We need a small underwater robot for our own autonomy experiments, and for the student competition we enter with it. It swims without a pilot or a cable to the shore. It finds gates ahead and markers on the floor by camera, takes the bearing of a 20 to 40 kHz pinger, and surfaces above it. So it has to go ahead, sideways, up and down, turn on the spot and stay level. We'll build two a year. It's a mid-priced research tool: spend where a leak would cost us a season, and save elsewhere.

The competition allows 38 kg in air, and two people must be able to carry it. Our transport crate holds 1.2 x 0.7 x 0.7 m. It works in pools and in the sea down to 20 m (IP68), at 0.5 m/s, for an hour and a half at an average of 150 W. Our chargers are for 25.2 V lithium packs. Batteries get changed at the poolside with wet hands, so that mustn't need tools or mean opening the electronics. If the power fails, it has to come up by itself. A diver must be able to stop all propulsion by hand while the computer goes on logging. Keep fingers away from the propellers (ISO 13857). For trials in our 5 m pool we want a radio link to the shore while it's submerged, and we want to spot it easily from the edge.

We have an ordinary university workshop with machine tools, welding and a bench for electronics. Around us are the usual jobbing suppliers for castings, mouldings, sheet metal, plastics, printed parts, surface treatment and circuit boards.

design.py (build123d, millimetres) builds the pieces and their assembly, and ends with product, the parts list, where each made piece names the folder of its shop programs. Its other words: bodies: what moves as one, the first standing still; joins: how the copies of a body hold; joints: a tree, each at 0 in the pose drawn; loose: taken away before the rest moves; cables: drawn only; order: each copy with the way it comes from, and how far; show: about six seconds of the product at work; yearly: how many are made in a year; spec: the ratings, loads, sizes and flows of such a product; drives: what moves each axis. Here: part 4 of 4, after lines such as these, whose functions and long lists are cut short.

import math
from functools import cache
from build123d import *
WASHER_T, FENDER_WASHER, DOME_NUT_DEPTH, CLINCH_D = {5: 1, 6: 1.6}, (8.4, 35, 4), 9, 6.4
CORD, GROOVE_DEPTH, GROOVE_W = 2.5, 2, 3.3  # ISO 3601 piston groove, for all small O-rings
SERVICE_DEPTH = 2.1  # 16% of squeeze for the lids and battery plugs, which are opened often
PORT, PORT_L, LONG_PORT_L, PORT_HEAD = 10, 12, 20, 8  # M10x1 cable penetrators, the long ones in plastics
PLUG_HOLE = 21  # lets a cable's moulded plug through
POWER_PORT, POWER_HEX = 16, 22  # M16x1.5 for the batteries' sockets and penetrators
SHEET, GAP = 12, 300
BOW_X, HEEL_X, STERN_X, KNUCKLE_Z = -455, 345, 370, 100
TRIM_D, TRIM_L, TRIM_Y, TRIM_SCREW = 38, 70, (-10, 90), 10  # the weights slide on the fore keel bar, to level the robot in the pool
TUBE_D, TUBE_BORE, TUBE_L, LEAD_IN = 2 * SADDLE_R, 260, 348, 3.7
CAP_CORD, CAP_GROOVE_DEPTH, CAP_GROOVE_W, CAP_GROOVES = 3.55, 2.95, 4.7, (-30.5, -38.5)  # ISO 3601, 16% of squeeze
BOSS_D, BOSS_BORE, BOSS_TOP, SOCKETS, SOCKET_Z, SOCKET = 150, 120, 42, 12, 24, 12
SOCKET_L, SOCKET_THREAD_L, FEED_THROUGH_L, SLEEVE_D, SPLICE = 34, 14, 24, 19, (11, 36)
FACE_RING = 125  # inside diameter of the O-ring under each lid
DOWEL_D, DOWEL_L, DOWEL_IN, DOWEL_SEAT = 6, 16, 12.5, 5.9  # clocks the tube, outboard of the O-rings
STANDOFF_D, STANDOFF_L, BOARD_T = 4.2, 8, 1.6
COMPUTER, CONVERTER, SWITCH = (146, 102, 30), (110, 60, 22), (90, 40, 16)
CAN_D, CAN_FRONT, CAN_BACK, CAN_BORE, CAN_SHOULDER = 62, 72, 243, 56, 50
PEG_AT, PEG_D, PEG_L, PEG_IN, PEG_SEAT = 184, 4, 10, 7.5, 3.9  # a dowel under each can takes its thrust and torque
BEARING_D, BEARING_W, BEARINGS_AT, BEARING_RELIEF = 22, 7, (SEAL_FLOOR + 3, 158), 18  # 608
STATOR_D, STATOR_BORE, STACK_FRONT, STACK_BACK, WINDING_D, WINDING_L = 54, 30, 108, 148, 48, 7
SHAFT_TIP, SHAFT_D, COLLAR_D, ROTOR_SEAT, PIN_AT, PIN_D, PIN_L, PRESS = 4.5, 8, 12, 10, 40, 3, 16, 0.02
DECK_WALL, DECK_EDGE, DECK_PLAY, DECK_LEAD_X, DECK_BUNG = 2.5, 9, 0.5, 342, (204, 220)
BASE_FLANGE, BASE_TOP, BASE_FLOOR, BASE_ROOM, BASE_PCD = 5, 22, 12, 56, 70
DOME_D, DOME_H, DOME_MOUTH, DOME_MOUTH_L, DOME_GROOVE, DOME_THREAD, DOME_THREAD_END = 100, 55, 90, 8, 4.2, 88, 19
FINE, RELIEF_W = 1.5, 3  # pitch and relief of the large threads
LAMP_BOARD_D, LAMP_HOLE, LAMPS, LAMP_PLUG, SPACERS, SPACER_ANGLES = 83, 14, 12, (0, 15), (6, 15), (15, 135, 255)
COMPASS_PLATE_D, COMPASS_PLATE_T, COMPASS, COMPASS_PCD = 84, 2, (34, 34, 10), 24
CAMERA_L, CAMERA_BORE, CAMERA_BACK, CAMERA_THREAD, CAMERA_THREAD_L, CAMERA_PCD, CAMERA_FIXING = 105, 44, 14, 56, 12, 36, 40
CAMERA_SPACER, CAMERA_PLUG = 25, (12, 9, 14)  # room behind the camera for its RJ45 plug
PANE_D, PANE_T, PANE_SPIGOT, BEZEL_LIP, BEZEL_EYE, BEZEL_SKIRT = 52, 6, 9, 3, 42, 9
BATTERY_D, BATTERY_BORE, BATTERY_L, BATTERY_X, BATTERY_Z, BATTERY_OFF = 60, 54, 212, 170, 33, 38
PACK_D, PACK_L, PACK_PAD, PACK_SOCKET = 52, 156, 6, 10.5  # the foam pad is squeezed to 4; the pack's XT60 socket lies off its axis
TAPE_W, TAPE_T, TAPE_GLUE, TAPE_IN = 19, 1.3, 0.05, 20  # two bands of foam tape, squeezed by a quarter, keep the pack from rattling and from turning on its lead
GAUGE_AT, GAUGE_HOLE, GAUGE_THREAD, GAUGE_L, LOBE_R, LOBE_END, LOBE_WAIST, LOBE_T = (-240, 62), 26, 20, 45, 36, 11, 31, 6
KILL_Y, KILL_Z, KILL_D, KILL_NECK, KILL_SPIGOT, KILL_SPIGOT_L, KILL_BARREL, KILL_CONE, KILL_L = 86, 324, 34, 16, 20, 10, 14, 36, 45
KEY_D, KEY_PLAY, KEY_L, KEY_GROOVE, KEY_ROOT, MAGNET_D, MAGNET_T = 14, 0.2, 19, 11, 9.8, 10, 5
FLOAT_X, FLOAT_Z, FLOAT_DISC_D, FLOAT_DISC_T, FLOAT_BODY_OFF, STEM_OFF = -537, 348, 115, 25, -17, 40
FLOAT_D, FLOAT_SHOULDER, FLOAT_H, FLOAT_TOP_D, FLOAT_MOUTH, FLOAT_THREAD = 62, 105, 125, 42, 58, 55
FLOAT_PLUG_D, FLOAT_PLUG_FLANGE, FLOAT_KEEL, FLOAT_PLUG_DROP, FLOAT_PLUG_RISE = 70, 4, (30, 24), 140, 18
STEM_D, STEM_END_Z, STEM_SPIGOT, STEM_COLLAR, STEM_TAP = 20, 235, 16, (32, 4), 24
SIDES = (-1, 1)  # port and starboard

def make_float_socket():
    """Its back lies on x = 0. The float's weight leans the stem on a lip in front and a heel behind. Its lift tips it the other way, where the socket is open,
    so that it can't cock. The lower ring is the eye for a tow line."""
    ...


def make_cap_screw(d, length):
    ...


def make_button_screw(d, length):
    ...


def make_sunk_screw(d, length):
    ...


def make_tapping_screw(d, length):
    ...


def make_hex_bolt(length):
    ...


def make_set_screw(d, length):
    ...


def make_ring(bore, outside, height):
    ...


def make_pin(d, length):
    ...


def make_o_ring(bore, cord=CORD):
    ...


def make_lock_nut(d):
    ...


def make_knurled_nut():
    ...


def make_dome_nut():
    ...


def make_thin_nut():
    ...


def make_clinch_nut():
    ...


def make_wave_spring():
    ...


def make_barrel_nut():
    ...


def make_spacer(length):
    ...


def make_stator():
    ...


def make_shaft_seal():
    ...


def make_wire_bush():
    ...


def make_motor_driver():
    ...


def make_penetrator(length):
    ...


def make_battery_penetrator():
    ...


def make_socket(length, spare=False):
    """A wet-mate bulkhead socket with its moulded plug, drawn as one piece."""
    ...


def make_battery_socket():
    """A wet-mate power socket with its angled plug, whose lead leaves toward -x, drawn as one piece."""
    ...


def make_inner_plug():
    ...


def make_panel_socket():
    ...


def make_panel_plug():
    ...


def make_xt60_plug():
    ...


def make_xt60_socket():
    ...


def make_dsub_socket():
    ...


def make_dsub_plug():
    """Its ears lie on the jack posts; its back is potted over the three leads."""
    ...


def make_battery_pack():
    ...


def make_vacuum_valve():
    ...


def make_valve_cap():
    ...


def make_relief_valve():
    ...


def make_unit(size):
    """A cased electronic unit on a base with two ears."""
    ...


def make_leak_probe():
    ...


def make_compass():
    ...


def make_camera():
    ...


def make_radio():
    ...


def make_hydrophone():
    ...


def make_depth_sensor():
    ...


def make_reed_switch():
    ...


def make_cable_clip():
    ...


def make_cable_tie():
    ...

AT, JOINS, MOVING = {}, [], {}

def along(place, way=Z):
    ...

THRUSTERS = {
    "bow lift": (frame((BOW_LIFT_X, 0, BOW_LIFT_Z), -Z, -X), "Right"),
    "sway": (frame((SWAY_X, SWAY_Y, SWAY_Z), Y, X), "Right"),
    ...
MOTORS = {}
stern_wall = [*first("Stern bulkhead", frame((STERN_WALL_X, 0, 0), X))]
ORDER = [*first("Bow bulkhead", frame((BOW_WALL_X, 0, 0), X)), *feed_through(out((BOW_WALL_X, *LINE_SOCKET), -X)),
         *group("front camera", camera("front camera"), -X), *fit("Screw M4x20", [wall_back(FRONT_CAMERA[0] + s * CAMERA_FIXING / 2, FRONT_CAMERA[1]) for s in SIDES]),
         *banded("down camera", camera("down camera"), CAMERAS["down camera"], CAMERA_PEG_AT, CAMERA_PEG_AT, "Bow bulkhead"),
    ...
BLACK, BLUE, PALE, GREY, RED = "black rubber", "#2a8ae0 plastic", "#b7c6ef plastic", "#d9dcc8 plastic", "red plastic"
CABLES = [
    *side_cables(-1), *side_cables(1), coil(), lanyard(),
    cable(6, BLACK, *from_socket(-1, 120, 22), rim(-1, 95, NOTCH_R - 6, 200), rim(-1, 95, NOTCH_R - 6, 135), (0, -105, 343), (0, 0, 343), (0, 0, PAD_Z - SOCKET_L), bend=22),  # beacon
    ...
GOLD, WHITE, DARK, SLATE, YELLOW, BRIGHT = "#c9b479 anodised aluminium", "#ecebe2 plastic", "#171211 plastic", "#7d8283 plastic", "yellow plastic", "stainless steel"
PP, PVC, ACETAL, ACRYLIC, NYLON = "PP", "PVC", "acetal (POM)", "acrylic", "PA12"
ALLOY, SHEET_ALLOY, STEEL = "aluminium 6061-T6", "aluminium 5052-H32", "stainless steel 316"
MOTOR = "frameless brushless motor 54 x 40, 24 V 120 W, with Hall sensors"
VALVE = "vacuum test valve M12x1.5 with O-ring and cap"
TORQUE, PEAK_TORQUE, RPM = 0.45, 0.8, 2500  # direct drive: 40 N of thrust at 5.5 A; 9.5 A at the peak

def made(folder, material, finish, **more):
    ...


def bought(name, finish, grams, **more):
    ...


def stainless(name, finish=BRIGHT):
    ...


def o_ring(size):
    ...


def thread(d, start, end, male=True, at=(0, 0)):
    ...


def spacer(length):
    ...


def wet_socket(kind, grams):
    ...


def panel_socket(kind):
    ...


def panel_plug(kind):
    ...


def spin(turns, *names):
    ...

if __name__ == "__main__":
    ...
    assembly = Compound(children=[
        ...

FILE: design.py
        *[at * make_float_socket() for at in AT["Float socket"]],  # Float socket
        *[at * make_stator() for at in AT["Stator"]],  # Stator
        *[at * make_ring(ROTOR_SEAT, STATOR_BORE - 1, STACK_BACK - STACK_FRONT) for at in AT["Rotor"]],  # Rotor
        *[at * make_ring(12.7, BEARING_D, BEARING_W) for at in AT["Bearing outer ring"]],  # Bearing outer ring
        *[at * make_ring(SHAFT_D, 12.5, BEARING_W) for at in AT["Bearing inner ring"]],  # Bearing inner ring
        *[at * make_wave_spring() for at in AT["Wave spring"]],  # Wave spring
        *[at * make_shaft_seal() for at in AT["Shaft seal"]],  # Shaft seal
        *[at * make_wire_bush() for at in AT["Wire bush"]],  # Wire bush
        *[at * make_motor_driver() for at in AT["Motor driver"]],  # Motor driver
        *[at * make_penetrator(PORT_L) for at in AT["Penetrator"]],  # Penetrator
        *[at * make_penetrator(LONG_PORT_L) for at in AT["Long penetrator"]],  # Long penetrator
        *[at * make_socket(SOCKET_THREAD_L) for at in AT["Socket"]],  # Socket
        *[at * make_socket(SOCKET_THREAD_L) for at in AT["Thruster socket"]],  # Thruster socket
        *[at * make_socket(SOCKET_THREAD_L, spare=True) for at in AT["Spare socket"]],  # Spare socket
        *[at * make_battery_socket() for at in AT["Battery socket"]],  # Battery socket
        *[at * make_battery_penetrator() for at in AT["Battery penetrator"]],  # Battery penetrator
        *[at * make_pin(*SPLICE) for at in AT["Splice"]],  # Splice
        *[at * make_panel_socket() for at in AT["Panel socket"]],  # Panel socket
        *[at * make_panel_plug() for at in AT["Panel plug"]],  # Panel plug
        *[at * make_dsub_socket() for at in AT["Power panel socket"]],  # Power panel socket
        *[at * make_dsub_plug() for at in AT["Power panel plug"]],  # Power panel plug
        *[at * make_xt60_socket() for at in AT["Battery panel socket"]],  # Battery panel socket
        *[at * make_xt60_plug() for at in AT["Battery panel plug"]],  # Battery panel plug
        *[at * make_xt60_plug() for at in AT["Pack plug"]],  # Pack plug
        *[at * make_socket(FEED_THROUGH_L) for at in AT["Feed-through"]],  # Feed-through
        *[at * make_inner_plug() for at in AT["Inner plug"]],  # Inner plug
        *[at * make_ring(6.2, PLUG_HOLE + 0.6, DECK_BUNG[1] - DECK_BUNG[0]) for at in AT["Cable bung"]],  # Cable bung
        *[at * make_vacuum_valve() for at in AT["Vacuum valve"]],  # Vacuum valve
        *[at * make_valve_cap() for at in AT["Valve cap"]],  # Valve cap
        *[at * make_relief_valve() for at in AT["Relief valve"]],  # Relief valve
        *[at * make_battery_pack() for at in AT["Battery pack"]],  # Battery pack
        *[at * make_ring(PORT, PACK_D, PACK_PAD) for at in AT["Battery pad"]],  # Battery pad
        *[at * make_ring(PACK_D + 2 * TAPE_GLUE, PACK_D + 2 * (TAPE_GLUE + TAPE_T), TAPE_W) for at in AT["Pack tape"]],  # Pack tape
        *[at * make_unit(COMPUTER) for at in AT["Computer"]],  # Computer
        *[at * make_unit(CONVERTER) for at in AT["Converter"]],  # Converter
        *[at * make_unit(SWITCH) for at in AT["Network switch"]],  # Network switch
        *[at * make_leak_probe() for at in AT["Leak probe"]],  # Leak probe
        *[at * make_compass() for at in AT["Compass"]],  # Compass
        *[at * make_camera() for at in AT["Camera"]],  # Camera
        *[at * make_radio() for at in AT["Radio"]],  # Radio
        *[at * make_hydrophone() for at in AT["Hydrophone"]],  # Hydrophone
        *[at * make_depth_sensor() for at in AT["Depth sensor"]],  # Depth sensor
        *[at * make_reed_switch() for at in AT["Reed switch"]],  # Reed switch
        *[at * make_pin(MAGNET_D, MAGNET_T) for at in AT["Magnet"]],  # Magnet
        *[at * make_cable_clip() for at in AT["Cable clip"]],  # Cable clip
        *[at * make_cable_tie() for at in AT["Cable tie"]],  # Cable tie
        *[at * make_o_ring(TUBE_BORE - 2 * CAP_GROOVE_DEPTH, CAP_CORD) for at in AT["Cap O-ring"]],  # Cap O-ring
        *[at * make_o_ring(BOSS_BORE - 2 * SERVICE_DEPTH) for at in AT["Lid O-ring"]],  # Lid O-ring
        *[at * make_o_ring(FACE_RING) for at in AT["Face O-ring"]],  # Face O-ring
        *[at * make_o_ring(CAN_BORE - 2 * GROOVE_DEPTH) for at in AT["Can O-ring"]],  # Can O-ring
        *[at * make_o_ring(BATTERY_BORE - 2 * SERVICE_DEPTH) for at in AT["Battery O-ring"]],  # Battery O-ring
        *[at * make_o_ring(CAMERA_BORE - 2 * GROOVE_DEPTH) for at in AT["Window O-ring"]],  # Window O-ring
        *[at * make_o_ring(DOME_MOUTH - 2 * GROOVE_DEPTH) for at in AT["Beacon O-ring"]],  # Beacon O-ring
        *[at * make_o_ring(FLOAT_MOUTH - 2 * GROOVE_DEPTH) for at in AT["Float O-ring"]],  # Float O-ring
        *[at * make_o_ring(KEY_ROOT) for at in AT["Key O-ring"]],  # Key O-ring
        *[at * make_pin(PIN_D, PIN_L) for at in AT["Drive pin"]],  # Drive pin
        *[at * make_pin(DOWEL_D, DOWEL_L) for at in AT["Dowel"]],  # Dowel
        *[at * make_pin(PEG_D, PEG_L) for at in AT["Can dowel"]],  # Can dowel
        *[at * make_ring(3, STANDOFF_D, STANDOFF_L) for at in AT["Standoff"]],  # Standoff
        *[at * make_spacer(SPACERS[0]) for at in AT["Short spacer"]],  # Short spacer
        *[at * make_spacer(SPACERS[1]) for at in AT["Long spacer"]],  # Long spacer
        *[at * make_spacer(CAMERA_SPACER) for at in AT["Camera spacer"]],  # Camera spacer
        *[at * make_barrel_nut() for at in AT["Barrel nut"]],  # Barrel nut
        *[at * make_lock_nut(6) for at in AT["Lock nut"]],  # Lock nut
        *[at * make_lock_nut(5) for at in AT["Gate nut"]],  # Gate nut
        *[at * make_knurled_nut() for at in AT["Knurled nut"]],  # Knurled nut
        *[at * make_thin_nut() for at in AT["Sensor nut"]],  # Sensor nut
        *[at * make_clinch_nut() for at in AT["Clinch nut"]],  # Clinch nut
        *[at * make_dome_nut() for at in AT["Propeller nut"]],  # Propeller nut
        *[at * make_ring(5.3, 10, WASHER_T[5]) for at in AT["Washer M5"]],  # Washer M5
        *[at * make_ring(6.4, 12, WASHER_T[6]) for at in AT["Washer M6"]],  # Washer M6
        *[at * make_ring(*FENDER_WASHER) for at in AT["Fender washer"]],  # Fender washer
        *[at * make_button_screw(6, 30) for at in AT["Frame screw"]],  # Frame screw
        *[at * make_cap_screw(6, 30) for at in AT["Band bolt"]],  # Band bolt
        *[at * make_cap_screw(6, 70) for at in AT["Block bolt"]],  # Block bolt
        *[at * make_cap_screw(6, 50) for at in AT["Short arch screw"]],  # Short arch screw
        *[at * make_cap_screw(6, 100) for at in AT["Long arch screw"]],  # Long arch screw
        *[at * make_set_screw(6, TRIM_SCREW) for at in AT["Trim screw"]],  # Trim screw
        *[at * make_button_screw(8, 25) for at in AT["Stem screw"]],  # Stem screw
        *[at * make_button_screw(5, 20) for at in AT["Strap screw"]],  # Strap screw
        *[at * make_cap_screw(5, 16) for at in AT["Screw M5x16"]],  # Screw M5x16
        *[at * make_button_screw(5, 25) for at in AT["Screw M5x25"]],  # Screw M5x25
        *[at * make_hex_bolt(90) for at in AT["Fork bolt"]],  # Fork bolt
        *[at * make_button_screw(4, 6) for at in AT["Boss screw"]],  # Boss screw
        *[at * make_cap_screw(4, 16) for at in AT["Lid screw"]],  # Lid screw
        *[at * make_cap_screw(4, 14) for at in AT["Draw screw"]],  # Draw screw
        *[at * make_button_screw(4, 8) for at in AT["Panel screw"]],  # Panel screw
        *[at * make_cap_screw(4, 12) for at in AT["Screw M4x12"]],  # Screw M4x12
        *[at * make_button_screw(4, 20) for at in AT["Screw M4x20"]],  # Screw M4x20
        *[at * make_button_screw(4, 12) for at in AT["Cover screw"]],  # Cover screw
        *[at * make_sunk_screw(4, 12) for at in AT["Rack screw"]],  # Rack screw
        *[at * make_sunk_screw(4, 16) for at in AT["Sunk screw M4x16"]],  # Sunk screw M4x16
        *[at * make_sunk_screw(3, 10) for at in AT["Can screw"]],  # Can screw
        *[at * make_sunk_screw(3, 8) for at in AT["Battery screw"]],  # Battery screw
        *[at * make_button_screw(3, 6) for at in AT["Screw M3x6"]],  # Screw M3x6
        *[at * make_cap_screw(3, 8) for at in AT["Screw M3x8"]],  # Screw M3x8
        *[at * make_cap_screw(3, 10) for at in AT["Screw M3x10"]],  # Screw M3x10
        *[at * make_cap_screw(3, 12) for at in AT["Screw M3x12"]],  # Screw M3x12
        *[at * make_tapping_screw(2.9, 13) for at in AT["Guard screw"]],  # Guard screw
        *[at * make_tapping_screw(4.2, 25) for at in AT["Deck screw"]],  # Deck screw
    ])

product = {
    "name": "Junior autonomous underwater robot",
    "yearly": 2,
    "pieces": {
        "Side plate": made("side_plate", PP, WHITE),
        "Arch": made("arch", PP, WHITE),
        "Bow bulkhead": made("bow_bulkhead", PP, WHITE),
        "Stern bulkhead": made("stern_bulkhead", PP, WHITE),
        "Bow plate": made("bow_plate", PP, WHITE),
        "Tail plate": made("tail_plate", PP, WHITE),
        "Keel bar": made("keel_bar", ALLOY, "aluminium"),
        "Trim weight": made("trim_weight", STEEL, BRIGHT),
        "Band": made("band", NYLON, WHITE),
        "Thruster block": made("thruster_block", PP, WHITE),
        "Drum tube": made("drum_tube", ALLOY, GOLD),
        "Drum cap": made("drum_cap", ALLOY, GOLD),
        "Boss lid": made("boss_lid", ALLOY, GOLD),
        "Rack disc": made("rack_disc", SHEET_ALLOY, "aluminium"),
        "Rack rail": made("rack_rail", ALLOY, "aluminium"),
        "Rack skid": made("rack_skid", NYLON, WHITE),
        "Plug panel": made("plug_panel", SHEET_ALLOY, "aluminium"),
        "Power shelf": made("power_shelf", SHEET_ALLOY, "aluminium"),
        "Computer shelf": made("computer_shelf", SHEET_ALLOY, "aluminium"),
        "Power board": made("power_board", "FR4", "green plastic"),
        "Control board": made("control_board", "FR4", "green plastic"),
        "Hydrophone board": made("hydrophone_board", "FR4", "green plastic"),
        "Lamp board": made("lamp_board", "FR4", WHITE),
        "Can": made("can", ALLOY, GOLD),
        "Nose": made("nose", ALLOY, GOLD),
        "Bearing shield": made("bearing_shield", ALLOY, "aluminium"),
        "Shaft": made("shaft", STEEL, BRIGHT),
        "Tail cap": made("tail_cap", ACETAL, DARK),
        "Duct": made("duct", NYLON, DARK),
        "Guard": made("guard", NYLON, DARK),
        "Right propeller": made("right_propeller", NYLON, DARK),
        "Left propeller": made("left_propeller", NYLON, DARK),
        "Top cover": made("top_cover", "ABS", DARK),
        "Buoyancy rib": made("buoyancy_rib", "foam", DARK),
        "Cover cleat": made("cover_cleat", "ABS", DARK),
        "Stern deck": made("stern_deck", NYLON, DARK),
        "Beacon strap": made("beacon_strap", SHEET_ALLOY, "aluminium"),
        "Beacon base": made("beacon_base", ALLOY, "aluminium", threads=[thread(DOME_THREAD, BASE_TOP, BASE_FLANGE + DOME_MOUTH_L + RELIEF_W - 0.5)]),
        "Beacon cover": made("beacon_cover", ACRYLIC, "clear", threads=[thread(DOME_THREAD, DOME_MOUTH_L, DOME_THREAD_END, False)]),
        "Compass plate": made("compass_plate", ACRYLIC, "#ddd2ee plastic"),
        "Camera can": made("camera_can", ALLOY, "aluminium", threads=[thread(CAMERA_THREAD, CAMERA_L, CAMERA_L - CAMERA_THREAD_L + RELIEF_W)]),
        "Camera window": made("camera_window", ACRYLIC, "clear"),
        "Camera bezel": made("camera_bezel", ACETAL, DARK, threads=[thread(CAMERA_THREAD, -BEZEL_SKIRT, PANE_T - RELIEF_W - 1, False)]),
        "Battery tube": made("battery_tube", STEEL, BRIGHT),
        "Battery plug": made("battery_plug", ACETAL, DARK),
        "Battery head": made("battery_head", ACETAL, DARK),
        "Battery holder": made("battery_holder", PVC, SLATE),
        "Battery gate": made("battery_gate", NYLON, SLATE),
        "Hydrophone foot": made("hydrophone_foot", PP, WHITE),
        "Sensor flange": made("sensor_flange", ALLOY, GOLD),
        "Kill switch body": made("kill_switch_body", "brass C360", "brass"),
        "Kill switch holder": made("kill_switch_holder", NYLON, DARK),
        "Kill key": made("kill_key", PVC, DARK),
        "Float disc": made("float_disc", "foam", DARK),
        "Float body": made("float_body", "ABS", "#f0ead8 plastic", threads=[thread(FLOAT_THREAD, DOME_MOUTH_L, FLOAT_PLUG_RISE + 1, False)]),
        "Float plug": made("float_plug", "ABS", DARK, threads=[thread(FLOAT_THREAD, FLOAT_DISC_T + FLOAT_PLUG_RISE, FLOAT_DISC_T + DOME_MOUTH_L + RELIEF_W - 0.5)]),
        "Float ballast": made("float_ballast", "brass C360", "brass"),
        "Float mast": made("float_mast", ACRYLIC, "clear"),
        "Float stem": made("float_stem", PVC, SLATE),
        "Float socket": made("float_socket", NYLON, DARK),
        "Stator": bought(MOTOR, "steel", 320),
        "Rotor": bought(MOTOR, "steel", 150),
        "Bearing outer ring": {"bought": "BEARING 608"},  # the balls that hold it to its inner ring are left out
        "Bearing inner ring": {"bought": "BEARING 608"},
        "Wave spring": bought("stainless wave spring 21.6 x 16.8 x 0.3 for a 22 mm bearing, 2.3 mm free, 35 N at 1.6", BRIGHT, 0.3, material="stainless spring steel 301", flexible=True),
        "Shaft seal": bought("radial shaft seal 8x16x7 NBR for 5 bar, with a stainless spring", BLACK, 2, material="rubber NBR"),
        "Wire bush": bought("rubber grommet bush 9 x 7 x 12", BLACK, 1, material="rubber NBR"),
        "Motor driver": bought("brushless motor driver 24 V (36 V at most) 10 A with CAN", "blue plastic", 40),
        "Penetrator": bought("potted cable penetrator M10x1 with O-ring", DARK, 6, threads=[thread(PORT, 0, -PORT_L)]),
        "Long penetrator": bought("potted cable penetrator M10x1 x 20 with O-ring", DARK, 8, threads=[thread(PORT, 0, -LONG_PORT_L)]),
        "Feed-through": bought("wet-mate feed-through coupling M12x1.5 with one moulded plug, 15 A", DARK, 40, threads=[thread(SOCKET, 0, -FEED_THROUGH_L)]),
        "Inner plug": bought("wet-mate moulded plug with M12x1.5 locking sleeve, 15 A", DARK, 15, threads=[thread(SOCKET, 0, FEED_THROUGH_L - SHEET + 1, False)]),
        "Cable bung": bought("split rubber cable bung 21 x 6", BLACK, 6, material="rubber EPDM"),
        "Socket": wet_socket("8 poles, keyed, 4 A", 35),
        "Thruster socket": wet_socket("4 poles, 15 A", 35),
        "Spare socket": wet_socket("8 poles, keyed, 4 A, shut by its dummy plug", 35),
        "Battery socket": bought("wet-mate bulkhead power connector M16x1.5 with O-ring and angled moulded plug, 2 poles for 4 mm2, 40 A", DARK, 90, threads=[thread(POWER_PORT, 0, -SOCKET_THREAD_L)]),
        "Battery penetrator": bought("potted cable penetrator M16x1.5 x 20 with O-ring, for 10 mm cable", DARK, 16, threads=[thread(POWER_PORT, 0, -LONG_PORT_L)]),
        "Splice": bought("potted cable splice 11 x 36, one lead into two", "#d5e2d0 plastic", 4, material="PVC"),
        "Panel socket": panel_socket("8 poles, 4 A"),
        "Panel plug": panel_plug("8 poles, 4 A"),
        "Power panel socket": bought("mixed D-sub socket 13W6, 6 power contacts of 20 A and 7 for signals", BRIGHT, 24),
        "Power panel plug": bought("mixed D-sub plug 13W6 with a potted back, 6 power contacts of 20 A and 7 for signals", DARK, 26),
        "Battery panel socket": bought("XT60E-M panel connector, 2 poles, 35 A, 60 A peak", YELLOW, 6),
        "Battery panel plug": bought("XT60H-F cable plug with cover, 2 poles, 35 A, 60 A peak", YELLOW, 4),
        "Pack plug": bought("XT60H-M cable plug with cover, 2 poles, 35 A, 60 A peak", YELLOW, 4),
        "Vacuum valve": bought(VALVE, DARK, 25, threads=[thread(SOCKET, 0, -SOCKET_THREAD_L)]),
        "Valve cap": bought(VALVE, BRIGHT, 12),
        "Relief valve": bought("pressure relief valve M10x1 with O-ring, opening at 0.5 bar", BRIGHT, 16, threads=[thread(PORT, 0, -LONG_PORT_L)]),
        "Battery pack": bought("lithium-ion battery pack 7S 25.2 V 5 Ah 35 A with protection, thermistor and XT60 socket", "blue plastic", 580),
        "Battery pad": bought("self-adhesive foam rubber washer 52 x 10 x 6", BLACK, 1, material="foam"),
        "Pack tape": bought("self-adhesive open-cell foam tape 19 x 1.3", BLACK, 1, material="foam"),
        "Computer": bought("fanless single-board computer 12 V 15 W with four-channel 192 kHz sound input", "dark grey paint", 620),
        "Converter": bought("DC-DC converter 18 to 36 V in, 12 V 60 W out", "aluminium", 260),
        "Network switch": bought("five-port Ethernet switch 12 V 2 W with power over Ethernet", "dark grey paint", 70),
        "Leak probe": bought("self-adhesive leak probe with a sponge tip", "red plastic", 2),
        "Compass": bought("inertial unit with compass 5 V 0.4 W", "orange paint", 20, threads=[thread(3, 0, -6, False, (s * COMPASS_PCD / 2, 0)) for s in SIDES]),
        "Camera": bought("Ethernet camera with 4 mm lens 12 V 2.5 W", DARK, 110),
        "Radio": bought("Wi-Fi bridge with whip antenna 12 V 2 W", "grey plastic", 55),
        "Hydrophone": bought("potted hydrophone 20 to 40 kHz with M6 stud", "#9aa09a plastic", 30, threads=[thread(6, 0, -SHEET)]),
        "Depth sensor": bought("depth sensor 3 bar 5 V, M20x1.5", DARK, 70, threads=[thread(GAUGE_THREAD, 0, 10 - GAUGE_L)]),
        "Reed switch": bought("potted reed switch 48 V 1 A", DARK, 6),
        "Magnet": {"bought": "MAGNET 10x5"},
        "Cable clip": bought("nylon P-clip 4 mm", WHITE, 1, material="PA6"),
        "Cable tie": bought("cable tie 4.8 x 200", DARK, 1, material="PA6"),
        "Cap O-ring": o_ring("250x3.55"),
        "Lid O-ring": o_ring("114x2.5"),
        "Face O-ring": o_ring("125x2.5"),
        "Can O-ring": o_ring("51x2.5"),
        "Battery O-ring": o_ring("49x2.5"),
        "Window O-ring": o_ring("39x2.5"),
        "Beacon O-ring": o_ring("84x2.5"),
        "Float O-ring": o_ring("53x2.5"),
        "Key O-ring": o_ring("9.5x2.5"),
        "Drive pin": stainless("ISO2338 3x16"),
        "Dowel": stainless("ISO2338 6x16"),
        "Can dowel": stainless("ISO2338 4x10"),
        "Standoff": stainless("STANDOFF M3x8"),
        "Short spacer": spacer(SPACERS[0]),
        "Long spacer": spacer(SPACERS[1]),
        "Camera spacer": spacer(CAMERA_SPACER),
        "Barrel nut": bought("stainless cross dowel nut M6 10x12", BRIGHT, 5, threads=[{"male": False, "d": 6, "pitch": 1, "from": [0, 5, SHEET / 2], "to": [0, -5, SHEET / 2]}]),
        "Lock nut": stainless("ISO7040 M6"),
        "Gate nut": stainless("ISO7040 M5"),
        "Knurled nut": stainless("DIN466 M5"),
        "Sensor nut": stainless("ISO4035 M20x1.5"),
        "Clinch nut": stainless("CLINCH M5"),
        "Propeller nut": bought("stainless self-locking dome nut DIN 986 M6 with nylon insert", BRIGHT, 4, threads=[thread(6, 0, DOME_NUT_DEPTH, False)]),
        "Washer M5": stainless("ISO7089 M5"),
        "Washer M6": stainless("ISO7089 M6"),
        "Fender washer": stainless("fender washer 8.4 x 35 x 4"),
        "Frame screw": stainless("ISO7380 M6x30"),
        "Band bolt": stainless("ISO4762 M6x30"),
        "Block bolt": stainless("ISO4762 M6x70"),
        "Short arch screw": stainless("ISO4762 M6x50"),
        "Long arch screw": stainless("ISO4762 M6x100"),
        "Trim screw": stainless("ISO4026 M6x10"),
        "Stem screw": stainless("ISO7380 M8x25"),
        "Strap screw": stainless("ISO7380 M5x20"),
        "Screw M5x16": stainless("ISO4762 M5x16"),
        "Screw M5x25": stainless("ISO7380 M5x25"),
        "Fork bolt": stainless("ISO4017 M5x90"),
        "Boss screw": stainless("ISO7380 M4x6"),
        "Lid screw": stainless("ISO4762 M4x16"),
        "Draw screw": stainless("ISO4762 M4x14"),
        "Panel screw": stainless("ISO7380 M4x8"),
        "Screw M4x12": stainless("ISO4762 M4x12"),
        "Screw M4x20": stainless("ISO7380 M4x20"),
        "Cover screw": stainless("ISO7380 M4x12", "blackened steel"),
        "Rack screw": stainless("ISO10642 M4x12"),
        "Sunk screw M4x16": stainless("ISO10642 M4x16"),
        "Can screw": stainless("ISO10642 M3x10"),
        "Battery screw": stainless("ISO10642 M3x8"),
        "Screw M3x6": stainless("ISO7380 M3x6"),
        "Screw M3x8": stainless("ISO4762 M3x8"),
        "Screw M3x10": stainless("ISO4762 M3x10"),
        "Screw M3x12": stainless("ISO4762 M3x12"),
        "Guard screw": stainless("TAPPING 2.9x13", "blackened steel"),
        "Deck screw": stainless("TAPPING 4.2x25"),
    },
    "bodies": {"frame": [], **MOVING},
    "joins": JOINS,
    "joints": [
        *[{"name": name, "type": "hinge", "on": "frame", "moves": name, "at": list(at.position), "axis": list(along(at))} for name, (at, hand) in THRUSTERS.items()],
        {"name": "float", "type": "slide", "on": "frame", "moves": "float", "at": [FLOAT_X + STEM_OFF, 0, STEM_END_Z], "axis": [0, 0, 1], "range": [0, 110], "loose": True},  # it floats off when the robot dives
        {"name": "key", "type": "slide", "on": "frame", "moves": "key", "at": [BOW_X - SHEET, KILL_Y, KILL_Z], "axis": [-1, 0, 0], "range": [0, 40], "loose": True},
    ],
    "drives": [{"joint": name, "by": MOTORS[name], "rated": TORQUE, "peak": PEAK_TORQUE, "speed": 6 * RPM, "brake": False} for name in THRUSTERS],
    "cables": CABLES,
    "order": ORDER,
    "show": [
        {"light": True, "move": {"float": 110}, "seconds": 1},
        {"move": spin(3, "bow lift") | spin(-3, "stern lift"), "seconds": 1.5, "steady": True},  # dive
        {"move": spin(-3, "starboard drive") | spin(3, "port drive"), "seconds": 1.5, "steady": True},  # run ahead
        {"move": spin(3, "sway") | spin(-5, "starboard drive") | spin(1, "port drive"), "seconds": 1.5, "steady": True},  # sidestep and turn
        {"move": spin(0, "bow lift", "stern lift"), "seconds": 1, "steady": True},  # surface
    ],
    "spec": {"grams": 33500, "volts": 25.2, "watts": 150, "ip": 68, "run_hours": 1.5},
}
